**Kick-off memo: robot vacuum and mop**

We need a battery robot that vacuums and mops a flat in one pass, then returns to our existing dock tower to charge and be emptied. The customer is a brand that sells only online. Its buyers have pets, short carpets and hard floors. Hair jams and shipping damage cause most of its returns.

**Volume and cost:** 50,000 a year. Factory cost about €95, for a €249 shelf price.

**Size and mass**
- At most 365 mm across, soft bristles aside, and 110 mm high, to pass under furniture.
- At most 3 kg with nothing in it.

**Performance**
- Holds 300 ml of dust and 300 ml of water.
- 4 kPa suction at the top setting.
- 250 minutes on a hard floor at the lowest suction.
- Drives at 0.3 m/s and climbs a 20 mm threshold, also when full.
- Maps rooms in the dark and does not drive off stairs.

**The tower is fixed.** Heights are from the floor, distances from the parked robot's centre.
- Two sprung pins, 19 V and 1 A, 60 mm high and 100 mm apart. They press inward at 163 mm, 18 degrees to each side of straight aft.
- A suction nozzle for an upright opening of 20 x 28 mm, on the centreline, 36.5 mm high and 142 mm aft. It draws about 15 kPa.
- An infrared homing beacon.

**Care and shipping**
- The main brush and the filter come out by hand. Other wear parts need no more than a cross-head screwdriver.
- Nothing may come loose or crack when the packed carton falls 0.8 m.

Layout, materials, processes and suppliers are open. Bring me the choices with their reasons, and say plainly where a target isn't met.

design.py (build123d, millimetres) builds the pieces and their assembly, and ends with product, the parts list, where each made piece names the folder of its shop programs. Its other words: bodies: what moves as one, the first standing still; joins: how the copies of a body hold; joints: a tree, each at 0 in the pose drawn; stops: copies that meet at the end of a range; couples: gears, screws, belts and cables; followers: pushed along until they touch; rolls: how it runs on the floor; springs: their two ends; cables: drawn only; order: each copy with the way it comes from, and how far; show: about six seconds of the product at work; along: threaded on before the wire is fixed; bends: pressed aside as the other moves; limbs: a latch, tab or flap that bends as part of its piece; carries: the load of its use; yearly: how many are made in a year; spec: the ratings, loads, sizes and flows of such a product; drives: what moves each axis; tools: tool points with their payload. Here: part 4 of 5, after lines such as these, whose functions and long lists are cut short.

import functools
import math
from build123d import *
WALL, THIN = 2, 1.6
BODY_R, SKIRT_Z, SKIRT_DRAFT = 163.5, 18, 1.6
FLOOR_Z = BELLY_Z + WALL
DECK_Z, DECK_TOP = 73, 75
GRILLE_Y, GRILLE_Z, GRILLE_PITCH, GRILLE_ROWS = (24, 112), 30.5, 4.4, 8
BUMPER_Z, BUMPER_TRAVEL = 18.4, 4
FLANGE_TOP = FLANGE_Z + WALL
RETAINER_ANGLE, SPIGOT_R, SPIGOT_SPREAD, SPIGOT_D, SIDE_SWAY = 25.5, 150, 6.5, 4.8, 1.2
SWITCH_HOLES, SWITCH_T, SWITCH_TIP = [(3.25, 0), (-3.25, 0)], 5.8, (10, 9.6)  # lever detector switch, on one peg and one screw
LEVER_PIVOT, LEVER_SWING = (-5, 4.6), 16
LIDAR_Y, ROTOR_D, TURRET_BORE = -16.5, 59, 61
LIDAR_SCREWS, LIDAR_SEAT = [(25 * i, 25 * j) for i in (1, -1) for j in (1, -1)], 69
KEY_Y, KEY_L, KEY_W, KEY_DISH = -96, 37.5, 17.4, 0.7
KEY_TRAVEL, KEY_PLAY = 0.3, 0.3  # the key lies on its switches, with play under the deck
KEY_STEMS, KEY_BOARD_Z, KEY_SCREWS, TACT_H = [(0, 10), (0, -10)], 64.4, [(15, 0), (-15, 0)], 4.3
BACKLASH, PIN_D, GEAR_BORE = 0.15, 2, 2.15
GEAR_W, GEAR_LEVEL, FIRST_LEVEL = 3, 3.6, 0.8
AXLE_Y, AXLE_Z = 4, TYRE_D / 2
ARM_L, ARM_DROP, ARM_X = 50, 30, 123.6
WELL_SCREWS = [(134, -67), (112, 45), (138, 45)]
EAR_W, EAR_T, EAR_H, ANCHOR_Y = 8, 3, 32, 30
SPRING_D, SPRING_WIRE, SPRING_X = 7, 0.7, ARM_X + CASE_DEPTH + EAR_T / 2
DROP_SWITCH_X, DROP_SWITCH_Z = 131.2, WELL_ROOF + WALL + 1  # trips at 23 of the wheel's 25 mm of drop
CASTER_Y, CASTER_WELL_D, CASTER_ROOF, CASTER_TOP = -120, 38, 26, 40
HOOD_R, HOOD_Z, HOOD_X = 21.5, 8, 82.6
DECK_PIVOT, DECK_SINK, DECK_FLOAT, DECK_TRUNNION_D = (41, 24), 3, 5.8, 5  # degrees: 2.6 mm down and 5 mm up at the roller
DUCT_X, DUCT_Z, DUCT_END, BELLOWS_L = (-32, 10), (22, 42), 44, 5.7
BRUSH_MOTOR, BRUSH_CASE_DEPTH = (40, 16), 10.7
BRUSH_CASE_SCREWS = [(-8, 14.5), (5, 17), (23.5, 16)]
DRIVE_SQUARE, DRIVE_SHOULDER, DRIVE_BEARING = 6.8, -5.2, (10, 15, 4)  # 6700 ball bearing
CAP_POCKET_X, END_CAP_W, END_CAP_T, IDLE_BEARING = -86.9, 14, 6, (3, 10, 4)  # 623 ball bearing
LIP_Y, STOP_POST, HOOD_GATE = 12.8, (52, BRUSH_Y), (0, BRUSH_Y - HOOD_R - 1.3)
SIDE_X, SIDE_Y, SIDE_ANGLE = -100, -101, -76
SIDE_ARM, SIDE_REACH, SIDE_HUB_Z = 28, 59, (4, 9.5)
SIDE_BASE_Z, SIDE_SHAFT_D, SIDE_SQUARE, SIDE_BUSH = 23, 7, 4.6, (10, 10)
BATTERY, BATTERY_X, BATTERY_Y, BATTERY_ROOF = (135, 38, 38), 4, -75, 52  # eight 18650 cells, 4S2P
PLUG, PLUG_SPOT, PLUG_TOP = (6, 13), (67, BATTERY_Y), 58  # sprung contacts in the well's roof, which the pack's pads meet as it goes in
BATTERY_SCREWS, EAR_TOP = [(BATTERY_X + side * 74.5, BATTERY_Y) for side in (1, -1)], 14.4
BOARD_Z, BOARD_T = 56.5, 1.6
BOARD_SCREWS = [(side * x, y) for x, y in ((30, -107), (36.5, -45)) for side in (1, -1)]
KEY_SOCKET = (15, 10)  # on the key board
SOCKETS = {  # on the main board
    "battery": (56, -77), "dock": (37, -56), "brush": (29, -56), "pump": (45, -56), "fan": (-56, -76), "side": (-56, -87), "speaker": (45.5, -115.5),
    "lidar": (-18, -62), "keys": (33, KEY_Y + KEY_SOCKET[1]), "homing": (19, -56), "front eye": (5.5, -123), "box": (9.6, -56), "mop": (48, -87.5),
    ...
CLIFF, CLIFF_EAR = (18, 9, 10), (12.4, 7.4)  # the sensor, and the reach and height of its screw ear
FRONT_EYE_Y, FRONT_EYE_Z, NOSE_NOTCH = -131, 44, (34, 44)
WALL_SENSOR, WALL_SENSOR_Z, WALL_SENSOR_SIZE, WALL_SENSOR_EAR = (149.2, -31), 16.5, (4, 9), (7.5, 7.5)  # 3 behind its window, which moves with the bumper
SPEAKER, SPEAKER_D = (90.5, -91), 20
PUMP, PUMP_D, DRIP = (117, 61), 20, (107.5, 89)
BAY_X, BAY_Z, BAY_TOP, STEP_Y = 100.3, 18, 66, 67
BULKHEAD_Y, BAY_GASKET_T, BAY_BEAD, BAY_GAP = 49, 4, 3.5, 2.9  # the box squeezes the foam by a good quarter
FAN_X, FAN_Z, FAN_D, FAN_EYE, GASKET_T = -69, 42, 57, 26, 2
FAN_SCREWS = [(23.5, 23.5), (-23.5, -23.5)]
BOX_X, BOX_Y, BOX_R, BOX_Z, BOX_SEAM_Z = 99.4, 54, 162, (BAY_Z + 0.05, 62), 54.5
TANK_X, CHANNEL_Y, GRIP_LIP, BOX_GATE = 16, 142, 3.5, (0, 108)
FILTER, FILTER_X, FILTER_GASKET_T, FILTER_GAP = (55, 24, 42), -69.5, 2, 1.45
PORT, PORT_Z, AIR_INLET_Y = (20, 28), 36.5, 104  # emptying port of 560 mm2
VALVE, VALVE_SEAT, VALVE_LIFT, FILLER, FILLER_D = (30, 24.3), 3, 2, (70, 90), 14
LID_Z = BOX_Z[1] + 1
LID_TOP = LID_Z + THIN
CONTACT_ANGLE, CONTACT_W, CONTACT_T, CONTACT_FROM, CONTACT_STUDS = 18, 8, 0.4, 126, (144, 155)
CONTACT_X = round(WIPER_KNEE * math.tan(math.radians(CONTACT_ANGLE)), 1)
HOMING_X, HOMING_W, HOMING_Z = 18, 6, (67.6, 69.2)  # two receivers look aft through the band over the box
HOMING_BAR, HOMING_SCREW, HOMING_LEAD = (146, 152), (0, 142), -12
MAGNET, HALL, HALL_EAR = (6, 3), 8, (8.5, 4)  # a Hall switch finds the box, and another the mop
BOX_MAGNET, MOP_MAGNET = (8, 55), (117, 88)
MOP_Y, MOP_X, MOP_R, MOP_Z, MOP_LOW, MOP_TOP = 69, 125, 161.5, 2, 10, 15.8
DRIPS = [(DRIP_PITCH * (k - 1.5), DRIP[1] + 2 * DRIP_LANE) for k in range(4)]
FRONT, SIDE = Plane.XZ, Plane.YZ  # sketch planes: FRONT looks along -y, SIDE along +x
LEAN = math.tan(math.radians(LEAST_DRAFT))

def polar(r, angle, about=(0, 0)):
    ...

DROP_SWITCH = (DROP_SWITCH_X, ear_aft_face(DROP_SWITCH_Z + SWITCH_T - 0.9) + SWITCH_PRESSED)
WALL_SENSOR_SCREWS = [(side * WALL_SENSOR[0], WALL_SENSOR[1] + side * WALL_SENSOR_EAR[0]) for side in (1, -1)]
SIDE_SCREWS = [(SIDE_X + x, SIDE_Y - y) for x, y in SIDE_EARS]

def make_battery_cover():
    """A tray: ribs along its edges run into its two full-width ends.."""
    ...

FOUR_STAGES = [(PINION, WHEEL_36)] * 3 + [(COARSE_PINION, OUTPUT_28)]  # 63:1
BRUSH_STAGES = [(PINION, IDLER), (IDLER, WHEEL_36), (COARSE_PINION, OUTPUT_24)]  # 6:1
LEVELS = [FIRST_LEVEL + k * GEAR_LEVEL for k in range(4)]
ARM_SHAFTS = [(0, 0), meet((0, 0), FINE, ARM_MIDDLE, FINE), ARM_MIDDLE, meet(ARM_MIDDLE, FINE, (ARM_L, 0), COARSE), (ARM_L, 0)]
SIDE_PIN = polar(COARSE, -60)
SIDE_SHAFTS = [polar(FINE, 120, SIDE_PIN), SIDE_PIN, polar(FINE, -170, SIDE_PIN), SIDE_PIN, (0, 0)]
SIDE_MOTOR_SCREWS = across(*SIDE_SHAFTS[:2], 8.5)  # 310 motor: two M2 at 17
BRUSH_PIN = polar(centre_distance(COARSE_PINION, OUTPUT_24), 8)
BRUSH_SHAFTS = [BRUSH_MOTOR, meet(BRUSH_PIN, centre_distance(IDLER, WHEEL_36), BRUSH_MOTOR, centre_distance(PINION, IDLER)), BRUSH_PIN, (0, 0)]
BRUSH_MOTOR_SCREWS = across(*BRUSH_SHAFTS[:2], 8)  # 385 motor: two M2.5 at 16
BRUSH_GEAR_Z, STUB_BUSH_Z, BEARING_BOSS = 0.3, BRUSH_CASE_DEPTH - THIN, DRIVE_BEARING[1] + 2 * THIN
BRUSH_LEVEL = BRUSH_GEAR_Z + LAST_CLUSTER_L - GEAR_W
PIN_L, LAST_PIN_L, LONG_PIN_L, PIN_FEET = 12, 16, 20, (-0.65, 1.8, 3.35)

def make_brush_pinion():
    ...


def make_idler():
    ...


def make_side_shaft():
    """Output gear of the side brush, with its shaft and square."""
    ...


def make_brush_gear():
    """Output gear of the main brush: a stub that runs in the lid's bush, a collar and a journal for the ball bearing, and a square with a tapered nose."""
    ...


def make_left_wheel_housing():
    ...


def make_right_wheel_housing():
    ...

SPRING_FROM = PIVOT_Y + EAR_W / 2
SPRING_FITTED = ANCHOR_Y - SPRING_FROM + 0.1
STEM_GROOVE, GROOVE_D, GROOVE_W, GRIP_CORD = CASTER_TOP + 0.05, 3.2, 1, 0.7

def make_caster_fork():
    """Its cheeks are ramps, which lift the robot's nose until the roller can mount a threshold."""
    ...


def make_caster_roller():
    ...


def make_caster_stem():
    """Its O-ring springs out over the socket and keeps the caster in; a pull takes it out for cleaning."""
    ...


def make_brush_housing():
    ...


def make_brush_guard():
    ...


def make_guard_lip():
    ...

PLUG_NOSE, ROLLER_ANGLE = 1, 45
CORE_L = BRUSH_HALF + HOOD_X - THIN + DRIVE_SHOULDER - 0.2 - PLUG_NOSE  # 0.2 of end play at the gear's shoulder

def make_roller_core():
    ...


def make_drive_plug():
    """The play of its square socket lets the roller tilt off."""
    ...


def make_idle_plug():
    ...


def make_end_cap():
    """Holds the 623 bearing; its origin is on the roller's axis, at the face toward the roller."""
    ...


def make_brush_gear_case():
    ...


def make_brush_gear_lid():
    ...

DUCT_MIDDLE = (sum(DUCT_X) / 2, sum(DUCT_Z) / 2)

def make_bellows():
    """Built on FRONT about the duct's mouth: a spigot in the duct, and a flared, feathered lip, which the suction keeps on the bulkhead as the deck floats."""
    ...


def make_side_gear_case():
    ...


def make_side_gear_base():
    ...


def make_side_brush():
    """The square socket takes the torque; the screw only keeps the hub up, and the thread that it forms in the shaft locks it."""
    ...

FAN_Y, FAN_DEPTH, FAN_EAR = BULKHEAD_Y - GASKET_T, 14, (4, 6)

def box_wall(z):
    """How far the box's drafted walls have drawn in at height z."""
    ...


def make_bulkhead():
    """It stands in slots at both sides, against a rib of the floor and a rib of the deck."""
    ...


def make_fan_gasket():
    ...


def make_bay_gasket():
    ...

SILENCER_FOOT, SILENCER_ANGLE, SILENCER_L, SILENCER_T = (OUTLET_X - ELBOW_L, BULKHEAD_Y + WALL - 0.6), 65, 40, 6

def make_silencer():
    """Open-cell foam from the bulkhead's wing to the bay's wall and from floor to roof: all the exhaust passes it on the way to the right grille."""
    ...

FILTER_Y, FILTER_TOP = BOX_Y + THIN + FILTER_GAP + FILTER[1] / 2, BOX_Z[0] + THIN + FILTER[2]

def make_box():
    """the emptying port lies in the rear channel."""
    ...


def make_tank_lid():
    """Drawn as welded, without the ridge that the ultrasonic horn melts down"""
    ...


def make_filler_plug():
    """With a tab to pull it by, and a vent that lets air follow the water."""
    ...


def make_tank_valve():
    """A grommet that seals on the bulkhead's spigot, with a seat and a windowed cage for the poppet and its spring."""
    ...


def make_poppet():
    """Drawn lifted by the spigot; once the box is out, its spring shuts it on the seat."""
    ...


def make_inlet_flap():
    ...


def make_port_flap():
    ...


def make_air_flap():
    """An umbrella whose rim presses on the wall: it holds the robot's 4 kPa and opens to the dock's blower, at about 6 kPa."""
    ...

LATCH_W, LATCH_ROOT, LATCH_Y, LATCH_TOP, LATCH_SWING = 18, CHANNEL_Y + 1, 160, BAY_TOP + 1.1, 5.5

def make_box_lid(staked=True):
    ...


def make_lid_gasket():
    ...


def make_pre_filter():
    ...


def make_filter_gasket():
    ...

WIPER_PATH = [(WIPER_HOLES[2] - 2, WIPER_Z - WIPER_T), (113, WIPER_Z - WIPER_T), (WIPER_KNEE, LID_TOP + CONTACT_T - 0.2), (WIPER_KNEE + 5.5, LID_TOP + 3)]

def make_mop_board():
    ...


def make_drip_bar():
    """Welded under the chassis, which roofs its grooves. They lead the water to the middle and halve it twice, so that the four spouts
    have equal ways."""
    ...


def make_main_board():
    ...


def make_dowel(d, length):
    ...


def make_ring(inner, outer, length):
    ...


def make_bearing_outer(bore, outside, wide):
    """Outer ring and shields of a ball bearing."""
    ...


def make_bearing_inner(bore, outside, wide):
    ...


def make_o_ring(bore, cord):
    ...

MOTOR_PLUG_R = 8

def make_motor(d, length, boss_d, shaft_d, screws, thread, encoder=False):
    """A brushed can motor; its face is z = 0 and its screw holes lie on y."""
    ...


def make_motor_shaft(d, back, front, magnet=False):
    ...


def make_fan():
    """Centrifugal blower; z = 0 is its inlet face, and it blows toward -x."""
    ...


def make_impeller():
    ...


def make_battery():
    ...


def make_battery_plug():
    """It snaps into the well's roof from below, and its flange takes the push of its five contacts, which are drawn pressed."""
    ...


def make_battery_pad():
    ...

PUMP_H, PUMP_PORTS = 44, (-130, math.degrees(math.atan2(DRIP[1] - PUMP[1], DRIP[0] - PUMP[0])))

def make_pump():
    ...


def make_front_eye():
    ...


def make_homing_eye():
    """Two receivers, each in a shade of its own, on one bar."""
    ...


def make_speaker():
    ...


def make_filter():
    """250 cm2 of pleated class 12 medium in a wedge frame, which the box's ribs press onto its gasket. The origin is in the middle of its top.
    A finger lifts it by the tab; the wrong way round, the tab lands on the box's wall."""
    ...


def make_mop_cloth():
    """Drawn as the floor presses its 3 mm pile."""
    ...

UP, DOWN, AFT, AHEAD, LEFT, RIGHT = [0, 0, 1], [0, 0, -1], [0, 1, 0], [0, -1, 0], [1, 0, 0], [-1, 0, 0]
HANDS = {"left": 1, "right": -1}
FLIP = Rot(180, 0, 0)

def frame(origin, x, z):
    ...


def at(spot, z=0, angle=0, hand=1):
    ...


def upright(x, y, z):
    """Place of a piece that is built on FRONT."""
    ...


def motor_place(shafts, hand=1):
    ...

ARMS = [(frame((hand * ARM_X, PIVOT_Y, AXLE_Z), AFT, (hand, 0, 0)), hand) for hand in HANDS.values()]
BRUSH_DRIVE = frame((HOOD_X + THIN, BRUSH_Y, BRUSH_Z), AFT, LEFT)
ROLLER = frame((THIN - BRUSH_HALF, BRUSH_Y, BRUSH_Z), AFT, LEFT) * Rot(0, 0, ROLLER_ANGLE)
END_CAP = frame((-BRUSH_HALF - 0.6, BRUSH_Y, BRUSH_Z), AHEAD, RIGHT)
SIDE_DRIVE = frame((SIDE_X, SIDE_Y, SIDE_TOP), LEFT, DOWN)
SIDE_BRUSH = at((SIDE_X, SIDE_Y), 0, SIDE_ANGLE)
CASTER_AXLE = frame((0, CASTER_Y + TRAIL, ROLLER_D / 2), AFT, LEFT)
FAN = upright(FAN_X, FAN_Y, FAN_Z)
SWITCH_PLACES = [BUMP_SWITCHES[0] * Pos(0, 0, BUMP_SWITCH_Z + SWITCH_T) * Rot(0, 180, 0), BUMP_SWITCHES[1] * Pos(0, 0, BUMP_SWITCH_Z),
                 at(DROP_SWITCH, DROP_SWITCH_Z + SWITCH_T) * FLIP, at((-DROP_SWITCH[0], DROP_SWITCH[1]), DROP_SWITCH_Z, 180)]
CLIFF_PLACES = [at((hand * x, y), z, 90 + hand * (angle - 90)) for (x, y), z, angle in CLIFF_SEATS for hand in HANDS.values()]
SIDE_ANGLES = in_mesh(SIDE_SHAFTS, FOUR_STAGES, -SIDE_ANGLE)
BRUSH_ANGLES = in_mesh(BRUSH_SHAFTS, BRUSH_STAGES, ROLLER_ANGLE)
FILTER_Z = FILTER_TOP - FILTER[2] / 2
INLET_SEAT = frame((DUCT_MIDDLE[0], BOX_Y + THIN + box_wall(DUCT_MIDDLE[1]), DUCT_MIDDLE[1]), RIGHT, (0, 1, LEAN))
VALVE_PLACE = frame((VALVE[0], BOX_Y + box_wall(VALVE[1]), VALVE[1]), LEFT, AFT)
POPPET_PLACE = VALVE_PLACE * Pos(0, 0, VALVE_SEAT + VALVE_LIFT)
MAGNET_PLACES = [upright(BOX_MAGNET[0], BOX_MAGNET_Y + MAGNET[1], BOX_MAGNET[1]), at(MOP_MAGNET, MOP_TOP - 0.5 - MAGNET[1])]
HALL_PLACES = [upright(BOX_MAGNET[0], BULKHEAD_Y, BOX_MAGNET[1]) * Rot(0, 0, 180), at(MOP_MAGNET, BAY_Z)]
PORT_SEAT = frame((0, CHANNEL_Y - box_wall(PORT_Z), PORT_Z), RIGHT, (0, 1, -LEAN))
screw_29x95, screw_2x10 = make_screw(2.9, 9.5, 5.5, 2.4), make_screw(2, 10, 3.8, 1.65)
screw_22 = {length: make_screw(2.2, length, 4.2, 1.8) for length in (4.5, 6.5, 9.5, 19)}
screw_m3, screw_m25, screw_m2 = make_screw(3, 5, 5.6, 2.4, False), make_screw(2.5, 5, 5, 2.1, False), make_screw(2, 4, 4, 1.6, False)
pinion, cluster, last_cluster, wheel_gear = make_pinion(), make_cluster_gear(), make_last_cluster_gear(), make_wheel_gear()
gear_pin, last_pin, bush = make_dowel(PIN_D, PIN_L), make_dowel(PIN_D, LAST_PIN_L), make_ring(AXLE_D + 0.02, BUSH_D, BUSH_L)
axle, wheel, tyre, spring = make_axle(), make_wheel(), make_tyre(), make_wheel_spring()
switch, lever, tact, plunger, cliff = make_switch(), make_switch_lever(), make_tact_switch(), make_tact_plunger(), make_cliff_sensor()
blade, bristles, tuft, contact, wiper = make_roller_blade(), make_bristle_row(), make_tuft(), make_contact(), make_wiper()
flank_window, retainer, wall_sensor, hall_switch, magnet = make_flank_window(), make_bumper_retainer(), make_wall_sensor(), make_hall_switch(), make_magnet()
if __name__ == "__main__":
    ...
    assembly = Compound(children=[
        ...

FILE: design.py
        Location() * make_left_wheel_housing(),  # Left wheel housing-1
        Location() * make_right_wheel_housing(),  # Right wheel housing-1
        *[at((hand * x, y), AXLE_Z + WALL) * screw_29x95 for hand in HANDS.values() for x, y in WELL_SCREWS],  # Housing screw
        *[frame((hand * SPRING_X, SPRING_FROM, AXLE_Z + EAR_H), LEFT, AFT) * spring for hand in HANDS.values()],  # Wheel spring
        at((0, CASTER_Y)) * make_caster_fork(),  # Caster fork-1
        at((0, CASTER_Y)) * make_caster_stem(),  # Caster stem-1
        at((0, CASTER_Y), STEM_GROOVE + GRIP_CORD / 2) * make_o_ring(GROOVE_D, GRIP_CORD),  # Caster grip ring-1
        CASTER_AXLE * make_caster_roller(),  # Caster roller-1
        CASTER_AXLE * Pos(0, 0, -10) * make_dowel(3, 20),  # Caster pin-1
        Location() * make_brush_housing(),  # Brush housing-1
        Location() * make_brush_guard(),  # Brush guard-1
        frame((0, LIP_Y, 0), AFT, LEFT) * make_guard_lip(),  # Guard lip-1
        upright(DUCT_MIDDLE[0], DUCT_END, DUCT_MIDDLE[1]) * make_bellows(),  # Bellows-1
        ROLLER * make_roller_core(),  # Roller core-1
        *[ROLLER * Rot(0, 0, angle) * blade for angle in (0, 180)],  # Roller blade
        *[ROLLER * Rot(0, 0, angle) * bristles for angle in (90, 270)],  # Bristle row
        ROLLER * Pos(0, 0, CORE_L + THIN) * FLIP * make_drive_plug(),  # Drive plug-1
        ROLLER * Pos(0, 0, -THIN) * make_idle_plug(),  # Idle plug-1
        END_CAP * Pos(0, 0, -8.1) * make_dowel(3, 12),  # Roller pin-1
        END_CAP * make_end_cap(),  # End cap-1
        END_CAP * make_bearing_outer(*IDLE_BEARING),  # Roller bearing outer-1
        END_CAP * make_bearing_inner(*IDLE_BEARING),  # Roller bearing inner-1
        BRUSH_DRIVE * make_brush_gear_case(),  # Brush gear case-1
        BRUSH_DRIVE * make_brush_gear_lid(),  # Brush gear lid-1
        BRUSH_DRIVE * Pos(0, 0, STUB_BUSH_Z) * bush,  # Axle bush-5
        *[BRUSH_DRIVE * at(spot, BRUSH_CASE_DEPTH + THIN) * screw_22[19] for spot in BRUSH_CASE_SCREWS[:2]],  # Brush case screw
        BRUSH_DRIVE * at(BRUSH_CASE_SCREWS[2], BRUSH_CASE_DEPTH + THIN) * screw_22[9.5],  # Gear lid screw
        BRUSH_DRIVE * motor_place(BRUSH_SHAFTS) * make_motor(27.7, 38, 10, 2.3, 16, 2.5),  # Brush motor-1
        BRUSH_DRIVE * motor_place(BRUSH_SHAFTS) * make_motor_shaft(2.3, 38.5, 10.7),  # Brush motor shaft-1
        *[BRUSH_DRIVE * at(spot) * screw_m25 for spot in BRUSH_MOTOR_SCREWS],  # Brush motor screw
        BRUSH_DRIVE * at(BRUSH_MOTOR, BRUSH_LEVEL - 0.3, BRUSH_ANGLES[0]) * make_brush_pinion(),  # Brush pinion-1
        BRUSH_DRIVE * at(BRUSH_SHAFTS[1], BRUSH_LEVEL, BRUSH_ANGLES[1]) * make_idler(),  # Idler-1
        BRUSH_DRIVE * at(BRUSH_PIN, BRUSH_LEVEL + GEAR_W, BRUSH_ANGLES[2]) * FLIP * last_cluster,  # Last cluster gear
        BRUSH_DRIVE * Rot(0, 0, ROLLER_ANGLE) * make_brush_gear(),  # Brush gear-1
        BRUSH_DRIVE * FLIP * make_bearing_outer(*DRIVE_BEARING),  # Drive bearing outer-1
        BRUSH_DRIVE * FLIP * make_bearing_inner(*DRIVE_BEARING),  # Drive bearing inner-1
        *[BRUSH_DRIVE * at(spot, PIN_FEET[0]) * gear_pin for spot in BRUSH_SHAFTS[1:3]],  # Gear pin
        SIDE_DRIVE * make_side_gear_case(),  # Side gear case-1
        SIDE_DRIVE * make_side_gear_base(),  # Side gear base-1
        *[at(spot, SIDE_BASE_Z + 2 * THIN) * screw_22[9.5] for spot in SIDE_SCREWS],  # Side case screw
        SIDE_DRIVE * motor_place(SIDE_SHAFTS) * make_motor(24.4, 18.5, 6.4, 2, 17, 2),  # Side motor-1
        SIDE_DRIVE * motor_place(SIDE_SHAFTS) * make_motor_shaft(2, 18.5, 5.7),  # Side motor shaft-1
        *[SIDE_DRIVE * at(spot) * screw_m2 for spot in SIDE_MOTOR_SCREWS],  # Side motor screw
        SIDE_DRIVE * at(SIDE_PIN, PIN_FEET[0]) * make_dowel(PIN_D, LONG_PIN_L),  # Long gear pin-1
        SIDE_DRIVE * at(SIDE_SHAFTS[2], PIN_FEET[1]) * gear_pin,  # Gear pin
        SIDE_DRIVE * at((0, 0), LEVELS[3], SIDE_ANGLES[4]) * make_side_shaft(),  # Side shaft-1
        at((SIDE_X, SIDE_Y), SIDE_BASE_Z - 0.4 - SIDE_BUSH[1]) * make_ring(SIDE_SHAFT_D + 0.04, *SIDE_BUSH),  # Side bush-1
        SIDE_BRUSH * make_side_brush(),  # Side brush-1
        *[SIDE_BRUSH * Rot(0, 0, 120 * k) * tuft for k in range(3)],  # Tuft
        SIDE_BRUSH * Pos(0, 0, SIDE_HUB_Z[0] + 1.2) * FLIP * screw_22[6.5],  # Side brush screw-1
        FRONT.location * make_bulkhead(),  # Bulkhead-1
        FAN * make_fan(),  # Fan-1
        FAN * make_impeller(),  # Fan impeller-1
        *[FAN * at(spot, FAN_EAR[1]) * screw_22[6.5] for spot in FAN_SCREWS],  # Fan screw
        upright(FAN_X, BULKHEAD_Y, FAN_Z) * make_fan_gasket(),  # Fan gasket-1
        frame((0, BOX_Y + box_wall(0) - BAY_GAP + BAY_GASKET_T, 0), LEFT, (0, -1, -LEAN)) * make_bay_gasket(),  # Bay gasket-1
        at(SILENCER_FOOT, 0, SILENCER_ANGLE) * upright(0, SILENCER_T, 0) * make_silencer(),  # Silencer-1
        Location() * make_box(),  # Box-1
        Pos(0, 0, BOX_Z[1] - THIN) * make_tank_lid(),  # Tank lid-1
        at(FILLER, BOX_Z[1]) * make_filler_plug(),  # Filler plug-1
        VALVE_PLACE * make_tank_valve(),  # Tank valve-1
        POPPET_PLACE * make_poppet(),  # Tank valve poppet-1
        *[place * magnet for place in MAGNET_PLACES],  # Magnet
        INLET_SEAT * make_inlet_flap(),  # Inlet flap-1
        PORT_SEAT * make_port_flap(),  # Port flap-1
        frame((THIN - BOX_X + box_wall(PORT_Z), AIR_INLET_Y, PORT_Z), AFT, (1, 0, LEAN)) * make_air_flap(),  # Air flap-1
        at((FILTER_X, FILTER_Y), FILTER_TOP) * make_filter(),  # Filter-1
        frame((FILTER_X, FILTER_Y - FILTER[1] / 2 + FILTER[2] / 2 * LEAN, FILTER_Z), LEFT, (0, -1, -LEAN)) * make_filter_gasket(),  # Filter gasket-1
        upright(FILTER_X, FILTER_Y + FILTER[1] / 2 - 0.5, FILTER_Z) * make_pre_filter(),  # Pre-filter-1
        Location() * make_box_lid(),  # Box lid-1
        Pos(0, 0, LID_Z - 1.5) * make_lid_gasket(),  # Lid gasket-1
        *[at((0, 0), LID_TOP, -hand * CONTACT_ANGLE) * contact for hand in HANDS.values()],  # Charging contact
        Location() * make_mop_board(),  # Mop board-1
        Location() * make_mop_cloth(),  # Mop cloth-1
        Location() * make_drip_bar(),  # Drip bar-1
        at(PUMP, BAY_Z) * make_pump(),  # Pump-1
        at((BATTERY_X, BATTERY_Y), FLOOR_Z + 1) * make_battery(),  # Battery-1
        at(PLUG_SPOT) * make_battery_plug(),  # Battery plug-1
        at((BATTERY_X, BATTERY_Y), BATTERY_ROOF - 1.5) * make_battery_pad(),  # Battery pad-1
        Location() * make_battery_cover(),  # Battery cover-1
        *[at(spot, EAR_TOP - THIN) * FLIP * screw_29x95 for spot in BATTERY_SCREWS],  # Cover screw
        Pos(0, 0, BOARD_Z) * make_main_board(),  # Main board-1
        *[at(spot, BOARD_Z + BOARD_T) * screw_29x95 for spot in BOARD_SCREWS],  # Board screw
        *[place * cliff for place in CLIFF_PLACES],  # Cliff sensor
        *[place * Pos(CLIFF_EAR[0], 0, CLIFF_EAR[1] + THIN) * screw_22[6.5] for place in CLIFF_PLACES],  # Cliff screw
        at((0, FRONT_EYE_Y), FRONT_EYE_Z) * make_front_eye(),  # Front eye-1
        at((0, FRONT_EYE_Y), FRONT_EYE_Z + THIN) * screw_22[6.5],  # Sensor screw-1
        Location() * make_homing_eye(),  # Homing eye-1
        at(HOMING_SCREW, HOMING_Z[0]) * FLIP * screw_22[6.5],  # Sensor screw-2
        *[at((hand * WALL_SENSOR[0], WALL_SENSOR[1]), WALL_SENSOR_Z, 180 * (hand < 0)) * wall_sensor for hand in HANDS.values()],  # Wall sensor
        *[at(spot, WALL_SENSOR_Z + WALL_SENSOR_EAR[1] + THIN) * screw_22[6.5] for spot in WALL_SENSOR_SCREWS],  # Sensor screw
        *[place * hall_switch for place in HALL_PLACES],  # Hall switch
        *[place * Pos(HALL_EAR[0], 0, HALL_EAR[1] + THIN) * screw_22[6.5] for place in HALL_PLACES],  # Sensor screw
        at(SPEAKER, FLOOR_Z + 1) * make_speaker(),  # Speaker-1
    ])


# ---------------------------------------------------------------- the product

WHITE, GREY, BLACK, SMOKE, NATURAL = "#f2f2f2 plastic", "#cfd0d2 plastic", "#161616 plastic", "#45484b plastic", "#ece8dc plastic"


def made(material, finish, *names, **more):
    return {name: {"folder": name.lower().replace(" ", "_").replace("-", "_"), "material": material, "finish": finish, **more} for name in names}


def bought(what, *names, **more):
    return {name: {"bought": what, **more} for name in names}


def copies(name, *numbers):
    return [f"{name}-{n}" for n in numbers]


def motor_threads(d, pitch, spacing):
    return [{"male": False, "d": d, "pitch": pitch, "from": [0, y, 0], "to": [0, y, -4]} for y in (spacing / 2, -spacing / 2)]


def put(names, way=None, travel=30):
    names = [names] if isinstance(names, str) else names
    return {"put": names, "from": way, "travel": travel} if way else {"put": names}


def group(name, *steps):
    return {"group": name, "steps": list(steps)}


def hinge(name, on, place, axis=None, **more):
    """A hinge about the z of a place, which moves the body of the same name."""
    return {"name": name, "type": "hinge", "on": on, "moves": name, "at": [round(v, 3) for v in place.position],
            "axis": axis or [round(v) for v in place.z_axis.direction], **more}


def meshes(joints, gears, stages):
    """Couples of a gear train, motor first; each shaft follows the next one, and the last is the driven axis."""
    return [{"follows": joints[k], "drive": joints[k + 1], "ratio": -driven[1] / driver[1], "between": gears[k:k + 2]} for k, (driver, driven) in enumerate(stages)]


WHEEL_MOTOR = "DC motor RS-370 12 V 6 W, 6000 rpm, knurled shaft, with magnet disc and Hall encoder"
BRUSH_MOTOR_NAME = "DC motor RS-385 14.4 V 11 W, 7800 rpm, knurled shaft"
SIDE_MOTOR = "DC motor RF-310 12 V 1.2 W, 6000 rpm, knurled shaft"
LIDAR = "lidar module, 360 degrees, 5 V 1.7 W, with its belt motor"
BLOWER = "brushless fan motor 14.4 V 40 W with impeller, volute, driver and tachometer, 4 kPa"
MICROSWITCH = "lever detector microswitch 30 V 0.1 A, trips 1.2 +-0.4 mm into its 4.3 mm stroke"
TACT = "tactile switch 6 x 6 x 4.3, 24 V 50 mA"
TANK_VALVE = "sprung poppet valve in a grommet for a 7 mm hole, opened by a 4 mm spigot"

pieces = {
    **made("ABS", WHITE, "Chassis", "Top shell", "Bumper", "Bumper retainer", "Lidar cover", "Battery cover", "Mop board", "Drip bar", "Wheel", "End cap"),
    **made("ABS", GREY, "Left wheel housing", "Right wheel housing", "Left gear case", "Right gear case", "Bulkhead",
           "Brush housing", "Brush guard", "Brush gear lid", "Side gear case", "Side gear base", "Roller core", "Drive plug", "Idle plug"),
    **made("PA6-GF30", BLACK, "Brush gear case", "Left gear lid", "Right gear lid"),  # they carry a warm motor and the wheel springs for good
    **made("ABS", SMOKE, "Box", "Tank lid"),
    **made("ABS", SMOKE, "Box lid", set=True),
    **made("PC", BLACK, "Front window", "Flank window"),
    **made("PC", GREY, "Key", "Cap inlay"),
    **made("acetal (POM)", NATURAL, "Pinion", "Brush pinion", "Cluster gear", "Last cluster gear", "Idler", "Wheel gear", "Brush gear", "Side shaft", "Caster fork"),
    **made("acetal (POM)", BLACK, "Caster roller"),
    **made("PA6", "#77787a plastic", "Side brush"),
    **made("rubber EPDM", "#58595b plastic", "Rub strip"),
    **made("TPE", "black rubber", "Tyre"),
    **made("TPE", "#77787a plastic", "Roller blade", "Guard lip"),
    **made("silicone", "#77787a plastic", "Bellows", "Inlet flap", "Port flap", "Air flap", "Filler plug"),
    **made("foam", "black rubber", "Fan gasket", "Bay gasket", "Lid gasket", "Filter gasket", "Silencer", "Pre-filter", "Battery pad"),
    **made("cold-heading steel C10C", "nickel", "Axle", "Caster stem"),
    **made("stainless spring steel 301", "stainless steel", "Bumper spring", flexible=True),
    **made("stainless steel 304", "stainless steel", "Wheel spring"),
    **made("phosphor bronze", "gold", "Charging wiper", flexible=True),
    **made("brass C260", "nickel", "Charging contact"),
    **made("FR4", "green plastic", "Main board", "Key board"),
    **bought("toughened glass 2 mm, cut to size, white on the back", "Top glass", material="glass", finish="#e9e9ea paint", grams=245),
    **bought(WHEEL_MOTOR, "Wheel motor", finish="zinc steel", grams=60, threads=motor_threads(3, 0.5, 17)),
    **bought(WHEEL_MOTOR, "Wheel motor shaft", finish="steel", grams=2),
    **bought(BRUSH_MOTOR_NAME, "Brush motor", finish="zinc steel", grams=74, threads=motor_threads(2.5, 0.45, 16)),
    **bought(BRUSH_MOTOR_NAME, "Brush motor shaft", finish="steel", grams=1.6),
    **bought(SIDE_MOTOR, "Side motor", finish="zinc steel", grams=27, threads=motor_threads(2, 0.4, 17)),
    **bought(SIDE_MOTOR, "Side motor shaft", finish="steel", grams=0.6),
    **bought(LIDAR, "Lidar", finish=BLACK, grams=95),
    **bought(LIDAR, "Lidar rotor", finish=BLACK, grams=45),
    **bought(BLOWER, "Fan", finish=BLACK, grams=95),
    **bought(BLOWER, "Fan impeller", finish=GREY, grams=30),
    **bought("lithium-ion pack 4S2P 14.4 V 86 Wh, of 3 Ah cells, with protection board, thermistor and contact pads", "Battery", finish="#2f6fc4 plastic", grams=392),
    **bought("sprung battery connector for a panel, 5 ways, 3 A a way, with its lead", "Battery plug", material="PA6", finish=BLACK, grams=2),
    **bought(TANK_VALVE, "Tank valve", material="silicone", finish="#77787a plastic", grams=0.4),
    **bought(TANK_VALVE, "Tank valve poppet", material="acetal (POM)", finish=NATURAL, grams=0.2),
    **bought("diaphragm water pump 5 V 2 W", "Pump", finish=NATURAL, grams=24),
    **bought("speaker 20 mm 8 ohm 1 W", "Speaker", finish=BLACK, grams=4),
    **bought("infrared cliff sensor 3.3 V", "Cliff sensor", finish="#2b2b30 plastic", grams=3),
    **bought("infrared obstacle sensor 3.3 V", "Front eye", finish=BLACK, grams=4),
    **bought("twin infrared beacon receiver 3.3 V", "Homing eye", finish=BLACK, grams=3),
    **bought("infrared wall distance sensor 3.3 V", "Wall sensor", finish=BLACK, grams=4),
    **bought("Hall switch 3.3 V, in a housing with a screw ear", "Hall switch", finish=BLACK, grams=0.6),
    **bought("MAGNET 6x3", "Magnet"),
    **bought(MICROSWITCH, "Microswitch", finish=BLACK, grams=0.6),
    **bought(MICROSWITCH, "Microswitch lever", material="stainless spring steel 301", finish="stainless steel", grams=0.1),
    **bought(TACT, "Key switch", "Key switch plunger", finish=BLACK, grams=0.15),
    **bought("pleated HEPA filter, class 12, 55 x 42 x 24, with a pull tab", "Filter", finish=WHITE, grams=12),
    **bought("hemmed microfibre mop pad with self-adhesive hook strips", "Mop cloth", material="fabric", finish="#d8d8d8 fabric", grams=20),
    **bought("nylon bristle tuft", "Tuft", material="PA6", finish=BLACK, grams=0.5),
    **bought("nylon bristle strip with a T-shaped back, 13 high", "Bristle row", material="PA6", finish=BLACK, grams=3),
    **bought("sintered bronze bush 5 x 8 x 4, oiled", "Axle bush", material="sintered bronze", finish="bronze", grams=0.8),
    **bought("sintered bronze bush 7 x 10 x 10, oiled", "Side bush", material="sintered bronze", finish="bronze", grams=2.6),
    **bought("BEARING 623", "Roller bearing outer", "Roller bearing inner"),
    **bought("sealed ball bearing 6700-2RS, 10 x 15 x 4", "Drive bearing outer", "Drive bearing inner", material="bearing steel 100Cr6", finish="steel", grams=0.9),
    **bought("ISO2338 2x12", "Gear pin"), **bought("ISO2338 2x16", "Last gear pin"), **bought("ISO2338 2x20", "Long gear pin"),
    **bought("stainless steel pin 3 x 20, knurled at one end", "Caster pin", material="stainless steel 304", finish="stainless steel", grams=1.1),
    **bought("stainless steel pin 3 x 12, knurled at one end", "Roller pin", material="stainless steel 304", finish="stainless steel", grams=0.7),
    **bought("ORING 3.2x0.7", "Caster grip ring", material="rubber NBR"),
    **bought("TAPPING 2x10", "Switch screw"),
    **bought("TAPPING 2.9x9.5", "Shell screw", "Housing screw", "Cover screw", "Board screw"),
    **bought("TAPPING 2.2x4.5", "Wiper screw"),
    **bought("TAPPING 2.2x6.5", "Turret screw", "Lidar screw", "Key board screw", "Spring screw", "Side brush screw", "Fan screw", "Sensor screw", "Cliff screw"),
    **bought("TAPPING 2.2x9.5", "Retainer screw", "Gear lid screw", "Side case screw"),
    **bought("TAPPING 2.2x19", "Brush case screw"),
    # the motors' screws have a patch of thread locker
    **bought("ISO7045 M3x5", "Wheel motor screw"), **bought("ISO7045 M2.5x5", "Brush motor screw"), **bought("ISO7045 M2x4", "Side motor screw"),
}

BOX_COPIES = ["Box-1", "Tank lid-1", "Filler plug-1", "Tank valve-1", "Inlet flap-1", "Port flap-1", "Air flap-1", "Filter-1", "Filter gasket-1", "Pre-filter-1", "Box lid-1",
              "Lid gasket-1", "Magnet-1", *copies("Charging contact", 1, 2)]
bodies = {
    "chassis": ["Chassis-1"],
    "bumper": ["Bumper-1", "Rub strip-1", "Front window-1", *copies("Flank window", 1, 2), *copies("Bumper retainer", 1, 2), *copies("Retainer screw", 1, 2, 3, 4)],
    "key": ["Key-1", *copies("Key switch plunger", 1, 2)],
    "lidar": ["Lidar rotor-1"],
    "fan": ["Fan impeller-1"],
    "box": BOX_COPIES,
    "poppet": ["Tank valve poppet-1"],
    "caster swivel": ["Caster fork-1", "Caster stem-1", "Caster grip ring-1", "Caster pin-1"],
    "caster roller": ["Caster roller-1"],
    "brush deck": ["Brush housing-1", "Brush guard-1", "Guard lip-1", "Bellows-1", "End cap-1", "Roller bearing outer-1", "Drive bearing outer-1", "Brush gear case-1", "Brush gear lid-1",
                   "Axle bush-5", "Brush motor-1", "Gear lid screw-7", *copies("Brush case screw", 1, 2), *copies("Brush motor screw", 1, 2), *copies("Gear pin", 5, 6)],
    "main brush": ["Roller core-1", "Drive plug-1", "Idle plug-1", "Roller pin-1", "Roller bearing inner-1", "Drive bearing inner-1", "Brush gear-1",
                   *copies("Roller blade", 1, 2), *copies("Bristle row", 1, 2)],
    "brush cluster": ["Last cluster gear-4"],
    "brush idler": ["Idler-1"],
    "brush rotor": ["Brush motor shaft-1", "Brush pinion-1"],
    "side brush": ["Side shaft-1", "Side brush-1", "Side brush screw-1", *copies("Tuft", 1, 2, 3)],
    "side rotor": ["Side motor shaft-1", "Pinion-3"],
    "side gear 1": ["Cluster gear-5"],
    "side gear 2": ["Cluster gear-6"],
    "side gear 3": ["Last cluster gear-3"],
}
joins = [
    ["Top glass-1", "Top shell-1", "glue"], ["Cap inlay-1", "Lidar cover-1", "glue"],
    *([name, "Key board-1", "solder"] for name in copies("Key switch", 1, 2)),
    *([name, "Bumper-1", "glue"] for name in ("Rub strip-1", "Front window-1", *copies("Flank window", 1, 2))),
    ["Side bush-1", "Chassis-1", "press"], ["Battery plug-1", "Chassis-1", "snap"],
    ["Speaker-1", "Chassis-1", "glue"], ["Pump-1", "Chassis-1", "glue"],
    ["Caster stem-1", "Caster fork-1", "press"], ["Caster pin-1", "Caster fork-1", "press"],
    ["Brush guard-1", "Brush housing-1", "snap"], ["Guard lip-1", "Brush guard-1", "press"], ["Bellows-1", "Brush housing-1", "press"],
    ["Roller bearing outer-1", "End cap-1", "press"], ["Roller bearing inner-1", "Roller pin-1", "press"], ["Roller pin-1", "Idle plug-1", "press"],
    ["Drive plug-1", "Roller core-1", "glue"], ["Idle plug-1", "Roller core-1", "glue"],
    *([name, "Roller core-1", "press"] for name in copies("Bristle row", 1, 2) + copies("Roller blade", 1, 2)),
    ["Drive bearing outer-1", "Brush gear case-1", "press"], ["Drive bearing inner-1", "Brush gear-1", "press"], ["Axle bush-5", "Brush gear lid-1", "press"],
    ["Brush pinion-1", "Brush motor shaft-1", "press"], ["Pinion-3", "Side motor shaft-1", "press"],
    *([name, "Side brush-1", "weld"] for name in copies("Tuft", 1, 2, 3)),  # ultrasonic, like the tank's lid
    ["Fan gasket-1", "Bulkhead-1", "glue"], ["Bay gasket-1", "Bulkhead-1", "glue"], ["Silencer-1", "Chassis-1", "glue"], ["Battery pad-1", "Chassis-1", "glue"],
    ["Tank lid-1", "Box-1", "weld"], ["Filler plug-1", "Tank lid-1", "press"], ["Tank valve-1", "Box-1", "press"],
    *([name, "Box-1", "press"] for name in ("Inlet flap-1", "Port flap-1")), ["Air flap-1", "Box-1", "snap"],
    ["Box lid-1", "Box-1", "snap"], ["Lid gasket-1", "Box lid-1", "glue"], *(["Box lid-1", name, "stake"] for name in copies("Charging contact", 1, 2)),
    ["Filter gasket-1", "Filter-1", "glue"], ["Pre-filter-1", "Filter-1", "press"],
    ["Mop board-1", "Chassis-1", "snap"], ["Drip bar-1", "Chassis-1", "weld"], ["Magnet-1", "Box-1", "glue"], ["Magnet-2", "Mop board-1", "glue"],
    ["Mop cloth-1", "Mop board-1", "glue"],  # only the hook strips are glued; the cloth peels off them for washing
]
side_joints, brush_joints = ["side rotor", "side gear 1", "side gear 2", "side gear 3", "side brush"], ["brush rotor", "brush idler", "brush cluster", "main brush"]
joints = [
    # the bumper also sways 1.2 mm and swings 0.7 degrees, so that a knock on a flank presses the nearer switch
    {"name": "bumper", "type": "slide", "on": "chassis", "moves": "bumper", "at": [0, -SPIGOT_R, FLANGE_TOP], "axis": AFT, "range": [0, BUMPER_TRAVEL]},
    # a finger rocks the key onto one switch, power or home; here it goes down onto both
    {"name": "key", "type": "slide", "on": "chassis", "moves": "key", "at": [0, KEY_Y, DECK_TOP], "axis": DOWN, "range": [-KEY_PLAY, KEY_TRAVEL], "holds_by": ["Key switch plunger-1", "Key switch-1"]},
    {"name": "box", "type": "slide", "on": "chassis", "moves": "box", "at": [0, BOX_Y, BAY_Z], "axis": AFT, "range": [0, 115], "comes_out": True,
     "after": {"box latch": LATCH_SWING}, "holds_by": ["Box lid-1", "Top shell-1"]},
    {"name": "poppet", "type": "slide", "on": "box", "moves": "poppet", "at": [round(v, 2) for v in POPPET_PLACE.position], "axis": AFT, "range": [-VALVE_LIFT, 0.5]},
    hinge("lidar", "chassis", at((0, LIDAR_Y), LIDAR_SEAT)),
    hinge("fan", "chassis", FAN * Pos(0, 0, FAN_DEPTH)),
    hinge("caster swivel", "chassis", at((0, CASTER_Y), CASTER_ROOF)),
    hinge("caster roller", "caster swivel", CASTER_AXLE),
    hinge("brush deck", "chassis", Pos(0, *DECK_PIVOT), RIGHT, range=[-DECK_SINK, DECK_FLOAT], holds_by="load", lifted=True),
    *(hinge(name, "brush deck", BRUSH_DRIVE * at(spot)) for name, spot in zip(brush_joints, BRUSH_SHAFTS)),
    *(hinge(name, "chassis", SIDE_DRIVE * at(spot, z)) for name, spot, z in zip(side_joints, SIDE_SHAFTS, (0, *LEVELS))),
]
couples = [
    *meshes(brush_joints, ["Brush pinion-1", "Idler-1", "Last cluster gear-4", "Brush gear-1"], BRUSH_STAGES),
    *meshes(side_joints, ["Pinion-3", "Cluster gear-5", "Cluster gear-6", "Last cluster gear-3", "Side shaft-1"], FOUR_STAGES),
]
drives = [
    {"joint": "main brush", "by": ["Brush motor-1", "Brush motor shaft-1"], "rated": 0.05, "peak": 0.15, "speed": 7800},  # 1300 rpm; the peak is the 2 A cut-back
    {"joint": "side brush", "by": ["Side motor-1", "Side motor shaft-1"], "rated": 0.04, "peak": 0.12, "speed": 570},
    {"joint": "lidar", "by": ["Lidar-1", "Lidar rotor-1"], "rated": 0.004, "peak": 0.01, "speed": 1980},
    {"joint": "fan", "by": ["Fan-1", "Fan impeller-1"], "rated": 0.01, "peak": 0.02, "speed": 168000},  # 28,000 rpm for 4 kPa from a 49 mm impeller
]
stops = [
    *({"joint": "bumper", "at": end, "between": ["Bumper retainer-1", "Chassis-1"]} for end in (0, BUMPER_TRAVEL)),
    {"joint": "key", "at": -KEY_PLAY, "between": ["Key-1", "Top shell-1"]},
    {"joint": "key", "at": KEY_TRAVEL, "between": ["Key switch plunger-1", "Key switch-1"]},
    *({"joint": "poppet", "at": end, "between": ["Tank valve poppet-1", "Tank valve-1"]} for end in (-VALVE_LIFT, 0.5)),
    {"joint": "brush deck", "at": -DECK_SINK, "between": ["Brush housing-1", "Chassis-1"]},
    {"joint": "brush deck", "at": DECK_FLOAT, "between": ["Brush housing-1", "Top shell-1"]},
]
springs, bends, wheel_groups = [], [["Bumper spring-1", "Bumper-1"], ["Bellows-1", "Bulkhead-1"]], []
bends += [[f"Charging wiper-{n}", f"Charging contact-{n}"] for n in (1, 2)]
followers = [{"joint": "poppet", "between": ["Tank valve poppet-1", "Bulkhead-1"], "toward": -1}]

for n, (name, place, presser) in enumerate(zip(("left bump", "right bump", "left drop", "right drop"), SWITCH_PLACES, ("Bumper-1", "Bumper-1", "Left gear lid-1", "Right gear lid-1")), 1):
    bodies[f"{name} lever"] = [f"Microswitch lever-{n}"]
    joints.append(hinge(f"{name} lever", "chassis", place * at(LEVER_PIVOT, SWITCH_T / 2) * FLIP, range=[0, LEVER_SWING]))
    followers.append({"joint": f"{name} lever", "between": [f"Microswitch lever-{n}", presser], "toward": -1})

for n, (side, (arm, hand)) in enumerate(zip(HANDS, ARMS), 1):
    out = [hand, 0, 0]
    case, lid, housing = (f"{side.title()} {name}-1" for name in ("gear case", "gear lid", "wheel housing"))
    motor, shaft, axle_copy, wheel_copy, tyre_copy = (f"{name}-{n}" for name in ("Wheel motor", "Wheel motor shaft", "Axle", "Wheel", "Tyre"))
    motor_screws, bushes = copies("Wheel motor screw", 2 * n - 1, 2 * n), copies("Axle bush", 2 * n - 1, 2 * n)
    lid_screws, pins = copies("Gear lid screw", 3 * n - 2, 3 * n - 1, 3 * n), [*copies("Gear pin", 2 * n - 1, 2 * n), f"Last gear pin-{n}"]
    gears = [f"Pinion-{n}", *copies("Cluster gear", 2 * n - 1, 2 * n), f"Last cluster gear-{n}", f"Wheel gear-{n}"]
    train = [f"{side} {name}" for name in ("rotor", "gear 1", "gear 2", "gear 3", "wheel")]
    bodies[f"{side} arm"] = [case, lid, motor, *motor_screws, *bushes, *lid_screws, *pins]
    bodies.update(zip(train, ([shaft, gears[0]], [gears[1]], [gears[2]], [gears[3]], [gears[4], axle_copy, wheel_copy, tyre_copy])))
    joins += [[gears[0], shaft, "press"], [gears[4], axle_copy, "press"], [wheel_copy, axle_copy, "press"], [tyre_copy, wheel_copy, "overmould"],
              [bushes[0], case, "press"], [bushes[1], lid, "press"]]
    joints += [hinge(f"{side} arm", "chassis", arm, RIGHT, range=[0, ARM_DROP], lifted=True),
               *(hinge(name, f"{side} arm", arm * at(spot, 0, 0, hand), LEFT) for name, spot in zip(train, ARM_SHAFTS))]
    couples += meshes(train, gears, FOUR_STAGES)
    drives.append({"joint": f"{side} wheel", "by": [motor, shaft], "rated": 0.3, "peak": 0.6, "speed": 510})
    stops += [{"joint": f"{side} arm", "at": end, "between": [lid, housing]} for end in (0, ARM_DROP)]
    springs.append({"copy": f"Wheel spring-{n}", "from": [f"{side} arm", [hand * SPRING_X, SPRING_FROM, AXLE_Z + EAR_H]],
                    "to": ["chassis", [hand * SPRING_X, SPRING_FROM + SPRING_FITTED, AXLE_Z + EAR_H]]})
    wheel_groups += [
        group(f"{side} axle", put(axle_copy), put(gears[4], out)),
        group(f"{side} lid", put(lid), put(bushes[1], [-hand, 0, 0])),
        group(f"{side} wheel", put(wheel_copy), put(tyre_copy, out)),
        group(f"{side} arm", put(case), put(bushes[0], out), put([motor, shaft], [-hand, 0, 0], 45), put(motor_screws, out), put(gears[0], out), put(pins, out),
              *(put(gear, out) for gear in gears[1:4]), put(f"@{side} axle", out, 45), put(f"@{side} lid", out), put(lid_screws, out), put(f"@{side} wheel", [-hand, 0, 0])),
        put(f"@{side} arm", UP, 80), put(housing, UP, 50), put(copies("Housing screw", 3 * n - 2, 3 * n - 1, 3 * n), UP, 50),
        put([f"Microswitch-{n + 2}", f"Microswitch lever-{n + 2}"], UP), put(f"Switch screw-{n + 2}", UP), put(f"Wheel spring-{n}", UP),
    ]

# Teeth and pins of all four gear trains get a PTFE grease that is safe on ABS and acetal before their cases are closed.
order = [
    put("Chassis-1"), put("Drip bar-1", DOWN),
    put([*copies("Cliff sensor", 1, 2, 3, 4), *copies("Wall sensor", 1, 2), "Hall switch-2", "Speaker-1", "Pump-1", "Side bush-1"], UP, 70), put("Battery plug-1", DOWN, 60),
    *(put([f"Microswitch-{n}", f"Microswitch lever-{n}"], UP, 60) for n in (1, 2)),
    put([*copies("Cliff screw", 1, 2, 3, 4), *copies("Sensor screw", 3, 4, 6), *copies("Switch screw", 1, 2)], UP, 70),
    put(["Bumper spring-1", "Front eye-1"], UP, 50), put([*copies("Spring screw", 1, 2), "Sensor screw-1"], UP, 50),
    group("caster", put("Caster fork-1"), put("Caster stem-1", DOWN, 45), put("Caster roller-1", DOWN), put("Caster pin-1", LEFT, 40), put("Caster grip ring-1", UP, 10)),
    put("@caster", DOWN, 45),
    group("side drive", put("Side gear case-1"), put(["Side motor-1", "Side motor shaft-1"], UP), put(copies("Side motor screw", 1, 2), DOWN), put("Pinion-3", DOWN),
          put(["Long gear pin-1", "Gear pin-7"], DOWN), *(put(gear, DOWN, 40) for gear in ("Cluster gear-5", "Cluster gear-6", "Last cluster gear-3", "Side shaft-1", "Side gear base-1"))),
    put("@side drive", UP, 70), put(copies("Side case screw", 1, 2), UP, 50),
    group("end cap", put("End cap-1"), put(["Roller bearing outer-1", "Roller bearing inner-1"], LEFT)),
    group("roller", put("Roller core-1"), put(copies("Roller blade", 1, 2) + copies("Bristle row", 1, 2), LEFT, 170),
          put("Drive plug-1", LEFT), put("Idle plug-1", RIGHT), put("Roller pin-1", RIGHT), put("@end cap", RIGHT)),
    group("brush lid", put("Brush gear lid-1"), put("Axle bush-5", RIGHT)),
    group("brush drive", put("Brush gear case-1"), put(["Brush motor-1", "Brush motor shaft-1"], RIGHT, 50), put(copies("Brush motor screw", 1, 2), LEFT),
          put("Brush pinion-1", LEFT), put(copies("Gear pin", 5, 6), LEFT), put(["Drive bearing outer-1", "Drive bearing inner-1"], LEFT),
          *(put(name, LEFT) for name in ("Brush gear-1", "Last cluster gear-4", "Idler-1", "@brush lid", "Gear lid screw-7"))),
    group("guard", put("Brush guard-1"), put("Guard lip-1", UP)),
    # in use the roller comes out without a tool: pull the guard off, tilt the end cap out by 7 degrees, and draw it off the square
    group("brush deck", put("Brush housing-1"), put("@roller", DOWN, 50), put("@brush drive", LEFT, 60), put(copies("Brush case screw", 1, 2), LEFT),
          put("Bellows-1", AFT), put("@guard", DOWN)),
    put("@brush deck", UP, 80),
    *wheel_groups,
    group("bulkhead", put("Bulkhead-1"), put(["Fan gasket-1", "Hall switch-1"], AHEAD), put(["Fan-1", "Fan impeller-1"], AHEAD),
          put([*copies("Fan screw", 1, 2), "Sensor screw-5"], AHEAD, 40), put("Bay gasket-1", AFT)),
    put("@bulkhead", UP, 70), put("Silencer-1", UP, 70),
    put("Main board-1", UP), put(copies("Board screw", 1, 2, 3, 4), UP),
    group("key board", put("Key board-1"), *(put([f"Key switch-{n}", f"Key switch plunger-{n}"], UP) for n in (1, 2))),
    group("top", put("Top shell-1"), put("Lidar cover-1", UP), put(copies("Turret screw", 1, 2, 3, 4), DOWN, 60),
          put(["Lidar-1", "Lidar rotor-1"], DOWN, 80), put(copies("Lidar screw", 1, 2, 3, 4), DOWN, 60),
          put("Key-1", DOWN, 60), put("@key board", DOWN, 60), put(copies("Key board screw", 1, 2), DOWN, 60),
          put([*copies("Charging wiper", 1, 2), "Homing eye-1"], DOWN, 60), put([*copies("Wiper screw", 1, 2), "Sensor screw-2"], DOWN, 60)),
    # the leads of lidar, key board, homing eye and wipers are plugged in while the top is held 100 mm up
    put("@top", UP, 70), put(copies("Shell screw", *range(1, 9)), DOWN, 70),
    group("bumper", put("Bumper-1"), put("Front window-1", AFT), put("Flank window-1", RIGHT), put("Flank window-2", LEFT), put("Rub strip-1", AHEAD, 40)),
    put("@bumper", AHEAD, 180), put(copies("Bumper retainer", 1, 2), DOWN), put(copies("Retainer screw", 1, 2, 3, 4), DOWN),
    put("Battery pad-1", DOWN, 60), put("Battery-1", DOWN, 60), put("Battery cover-1", DOWN), put(copies("Cover screw", 1, 2), DOWN),
    group("side brush", put("Side brush-1"), put(copies("Tuft", 1, 2, 3), DOWN)),
    put("@side brush", DOWN), put("Side brush screw-1", DOWN),
    put(["Top glass-1", "Cap inlay-1"], UP),
    group("box lid", put(copies("Charging contact", 1, 2)), put("Box lid-1", DOWN, 11), put("Lid gasket-1", DOWN)),
    group("filter", put("Filter-1"), put("Pre-filter-1", AFT, 10), put("Filter gasket-1", AHEAD, 10)),
    group("box", put("Box-1"), put(["Tank valve-1", "Tank valve poppet-1"], AHEAD), put("Magnet-1", AHEAD), put("Inlet flap-1", AFT, 10), put("Port flap-1", AFT), put("Air flap-1", LEFT, 10),
          put("@filter", UP, 50), put("Tank lid-1", UP), put("Filler plug-1", UP), put("@box lid", UP)),
    put("@box", AFT, 120),
    group("mop", put("Mop board-1"), put("Magnet-2", UP), put("Mop cloth-1", DOWN)),
    put("@mop", DOWN),
]

LOOM_Z, NOTCH_Z, WIRE, RED_WIRE, HOSE = 68.6, 69.7, "black rubber", "#b3261e plastic", "silicone"


def cable(d, finish, *corners, to="chassis"):
    """A run through corners, each rounded to a little over three diameters; its last leg moves with the body that it goes to."""
    points = [Vector(c) for c in corners]
    ways = [(b - a).normalized() for a, b in zip(points, points[1:])]
    stations = [(points[0], ways[0])]
    for corner, before, after in zip(points[1:], ways, ways[1:]):
        setback = 3.2 * d * math.tan(math.radians(before.get_angle(after)) / 2)
        stations += [(corner - before * setback, before), (corner + after * setback, after)]
    stations.append((points[-1], ways[-1]))
    stations = [s for s, onward in zip(stations, stations[1:]) if (onward[0] - s[0]).length > 0.5] + stations[-1:]
    return {"d": d, "finish": finish, "through": [[to if k >= len(stations) - 2 else "chassis", [round(v, 2) for v in point], [round(v, 3) for v in way]]
                                                  for k, (point, way) in enumerate(stations)]}


def beside(corners, offset):
    """The run that keeps offset to one side of the run through corners, as the cores of a flat cable do."""
    points = [Vector(c) for c in corners]
    ways = [(b - a).normalized() for a, b in zip(points, points[1:])]
    side = ways[0].cross(ways[1]).normalized() * offset
    run = [points[0] + side]
    for corner, before, after in zip(points[1:], ways, ways[1:]):
        mitre = side - before * (side.dot(after) / (1 + before.dot(after)))
        run.append(corner + mitre)
        side = mitre - after * mitre.dot(after)
    return [*run, points[-1] + side]


def from_socket(socket, corners, level):
    """Corners of a run that rises from its socket on the main board; those without a height lie at its level."""
    return [(*SOCKETS[socket], BOARD_Z + BOARD_T), *((*c, level)[:3] for c in (SOCKETS[socket], *corners))]


def lead(socket, d, *corners, level=LOOM_Z, to="chassis"):
    """A flat lead, drawn as its supply core and its return."""
    return [cable(d, finish, *beside(from_socket(socket, corners, level), side * d / 2), to=to) for side, finish in ((1, RED_WIRE), (-1, WIRE))]


def dock_core(finish, x, level, *corners):
    """One pole of the charging circuit, through its clips and its notch in the bulkhead to the solder eye of its wiper."""
    return cable(1.3, finish, *from_socket("dock", (*corners, (x, 36, NOTCH_Z), (x, 92, NOTCH_Z), (x, *WIPER_PATH[0])), level))


def on(place, *point):
    return tuple((place * Pos(*point)).position)


def down_to(x, y, z):
    return (x, y), (x, y, z)


# Supply rails:
#   CELLS  14.4 V (12 to 16.8), from the pack through a 7.5 A fuse; 5.5 A peak
#   VBAT   CELLS behind the main switch, a P-channel MOSFET that the power key closes and the controller holds; off, the pack gives 40 uA
#   DOCK   19 V from the box's contacts over the wipers, through a resettable fuse; a BQ24650 charges CELLS with 0.93 A to 16.76 V, and needs no controller
#   +5V    TPS5430 buck from VBAT or DOCK, 3 A; lidar 0.35 A, pump 0.4 A, audio 0.3 A and +3V3
#   +3V3   AMS1117 from +5V, 0.8 A; navigation computer with its radio, controller, gyro, encoders, Hall and infrared sensors
# Socket and cable, driver or input:
#   battery          XH 5 to the contacts in the well, two cores a pole  thermistor to the charger
#   dock             XH 2, one core to each wiper                        charger and ADC
#   wheels           PH 6, motor (1.4 A stalled) and Hall encoder        DRV8870 each, limited to 0.85 A; timer inputs
#   brush            PH 2, 0.8 A, cut back at 2 A                        low-side MOSFET with shunt
#   side             PH 2, 0.1 A, switched off at 0.25 A                 low-side MOSFET with shunt, and a 0.2 A resettable fuse
#   pump             ZH 2, 0.4 A                                         low-side MOSFET
#   fan              XH 4, 2.8 A, speed input and tachometer             its own brushless driver
#   lidar            GH 6, +5V, serial data and motor speed              the navigation computer's UART, and a timer
#   speaker          GH 2                                                PAM8302 from the DAC
#   cliffs, front eye, walls   GH 3 each                                 ADC
#   homing           GH 4                                                two inputs
#   box, mop         GH 3 each; no fan or brush without the box, no pump without the mop     inputs
#   bump and drop    GH 2 each; both wheels dropped, or one for 2 s, stop all drives         inputs with pull-ups
#   keys             GH 5, power key (start, stop; held, it cuts VBAT), home key, lamp       main switch and inputs
BRUSH_TAG = on(BRUSH_DRIVE * motor_place(BRUSH_SHAFTS), 0, MOTOR_PLUG_R, -40.5)
SIDE_TAG = on(SIDE_DRIVE * motor_place(SIDE_SHAFTS), 0, MOTOR_PLUG_R, -21)
PUMP_IN, PUMP_OUT = ((*polar(PUMP_D / 2 + 4, angle, PUMP), BAY_Z + PUMP_H - 4) for angle in PUMP_PORTS)
HOSE_TURN, KEY_LEAD = BULKHEAD_Y - 22, (KEY_Y + KEY_SOCKET[1], KEY_BOARD_Z + BOARD_T + 2.2)
cables = [
    *lead("battery", 1.6, *down_to(*PLUG_SPOT, PLUG_TOP), level=70.5),
    # the leads of the top shell lie in service loops
    dock_core(RED_WIRE, CONTACT_X, LOOM_Z, (37.5, 16), (8, 16), (8, 26), (CONTACT_X, 26)),
    dock_core(WIRE, -CONTACT_X, 70.5, (35.5, 21), (-CONTACT_X, 21)),
    *lead("homing", 0.9, (33, -49), (33, 19), (HOMING_LEAD, 19), (HOMING_LEAD, 36, NOTCH_Z), (HOMING_LEAD, 100, NOTCH_Z),
          *((HOMING_LEAD, y, sum(HOMING_Z) / 2) for y in (120, HOMING_BAR[0])), level=66.8),
    *lead("lidar", 0.9, (-28, -72), (-28, -108), (-38, -108), (-38, -64), (-26, -53), (-14, LIDAR_Y - 33, 62.5), (-5, LIDAR_Y - 33, 62.5)),
    *lead("keys", 0.9, (33, -66), (-10, -66), (-10, -74), (27, -74), (27, KEY_LEAD[0]), (KEY_SOCKET[0], *KEY_LEAD), level=KEY_LEAD[1]),
    *lead("brush", 1.3, (40, -30, 66), (40, 8, 66), (22, BRUSH_TAG[1], 60), (22, *BRUSH_TAG[1:]), BRUSH_TAG, level=66, to="brush deck"),
    *lead("pump", 1.1, (43, -30), (43, 4), (96, 36), (108, 47), *down_to(*PUMP, BAY_Z + PUMP_H), level=70),
    *lead("fan", 1.5, (FAN_X, -66), *down_to(FAN_X, 10, FAN_Z + 12), (FAN_X, FAN_Y - FAN_DEPTH - 11, FAN_Z + 12), level=70.5),
    *lead("side", 1.1, *down_to(*SIDE_TAG)),
    *lead("speaker", 0.9, (60, -117.5), *down_to(*SPEAKER, FLOOR_Z + 7)),
    *lead("front eye", 0.9, *down_to(0, FRONT_EYE_Y - 7, FRONT_EYE_Z + 11.5)),
    *lead("box", 0.9, (20, -50.5), (34.5, -50.5), (34.5, 12), (BOX_MAGNET[0], 34), *down_to(BOX_MAGNET[0], BULKHEAD_Y - 3, BOX_MAGNET[1] + HALL / 2), level=64.5),
    *lead("mop", 0.9, (78, -85), (88, 28), (106, 44), (MOP_MAGNET[0], 70), *down_to(*MOP_MAGNET, BAY_Z + HALL_EAR[1] + THIN), level=68),
    # water hoses, from the tank's spigot to the pump and on to the drip nozzle over the mop; they carry no current, but stand among the cables
    cable(4.6, HOSE, (VALVE[0], BULKHEAD_Y - 6, VALVE[1]), (VALVE[0], HOSE_TURN, VALVE[1]), (VALVE[0], HOSE_TURN, PUMP_IN[2]),
          (PUMP_IN[0] - (PUMP_IN[1] - HOSE_TURN) / math.tan(math.radians(PUMP_PORTS[0])), HOSE_TURN, PUMP_IN[2]), PUMP_IN),
    cable(4.6, HOSE, PUMP_OUT, (*DRIP, PUMP_OUT[2]), (*DRIP, BAY_Z + 7)),
]
for n, (side, (arm, hand)) in enumerate(zip(HANDS, ARMS)):
    encoder, bump_tag = on(arm * motor_place(ARM_SHAFTS, hand), 8, 0, -36.8), on(SWITCH_PLACES[n], 0, -3.5, n * SWITCH_T)
    nose_cliff, side_cliff = (on(CLIFF_PLACES[k], 6, 0, CLIFF[2] - 1) for k in (n, n + 2))
    drop_x, drop_y, drop_z = hand * DROP_SWITCH[0], DROP_SWITCH[1] + 4, DROP_SWITCH_Z + SWITCH_T / 2
    cables += [
        *lead(f"{side} wheel", 1.3, (hand * 57, -41), (hand * 72, -41), (hand * 72, -41, 50), (hand * 70, *encoder[1:]), encoder, to=f"{side} arm"),
        *lead(f"{side} drop", 0.9, (hand * 100, -84), (drop_x, -50, 66), (drop_x, drop_y + 12, 66), (drop_x, drop_y + 12, drop_z), (drop_x, drop_y, drop_z)),
        *lead(f"{side} cliff", 0.9, (hand * 56, -101), *down_to(*side_cliff), level=66.5),
        *lead(f"{side} nose cliff", 0.9, (hand * 41.5, -128), (hand * 41.5, -140), *down_to(*nose_cliff), level=66),
        *lead(f"{side} bump", 0.9, (hand * 9, -132), (hand * 9, -150, 65), (hand * 42, -144, 60), (*bump_tag[:2], 56), bump_tag, level=68),
        *lead(f"{side} wall", 0.9, (hand * 145.5, -55), *down_to(hand * WALL_SENSOR[0], WALL_SENSOR[1], WALL_SENSOR_Z + 42), level=67),
    ]


def flap_limb(name, flap, seat):
    """The part of a flap under its pegs, which the air bends open."""
    wide, high, thick, over = flap
    root = high / 2 + over - 2.5
    return {"name": name, "of": f"{name.capitalize()}-1", "box": [[-wide, -high, -0.5], [wide, root, thick + 0.5]],
            "at": [round(v, 2) for v in on(seat, 0, root, thick / 2)], "axis": LEFT, "range": [0, 60]}


DUST_CHAMBER = [-50, 110, 40]
flows = [
    # cleaning: brush mouth, duct, inlet flap, weir, dust chamber, filters, fan, elbow, silencer, right grille
    {"of": "air", "bar": 0.04, "in": [DUCT_MIDDLE[0], LIP_Y - 5, HOOD_Z], "out": [*polar(BODY_R - 5, 152), GRILLE_Z + 4 * GRILLE_PITCH], "open": {"inlet flap": 60}},
    # emptying: the dock sucks at the port
    {"of": "air", "bar": 0.15, "in": DUST_CHAMBER, "out": [0, CHANNEL_Y + 6, PORT_Z - 8], "open": {"port flap": 60}, "shut": {"port flap": 0}},
    # mopping: tank, valve and spigot, as far as the pump's hose
    {"of": "water", "bar": 0.005, "in": [*FILLER, 40], "out": [VALVE[0], BULKHEAD_Y - 5, VALVE[1]], "bore": 1},
    # and from the pump's other hose through the drip bar to its farthest spout
    {"of": "water", "bar": 0.05, "in": [*DRIP, BAY_Z + 6], "out": [*DRIPS[0], MOP_LOW - 1], "bore": 1},
]
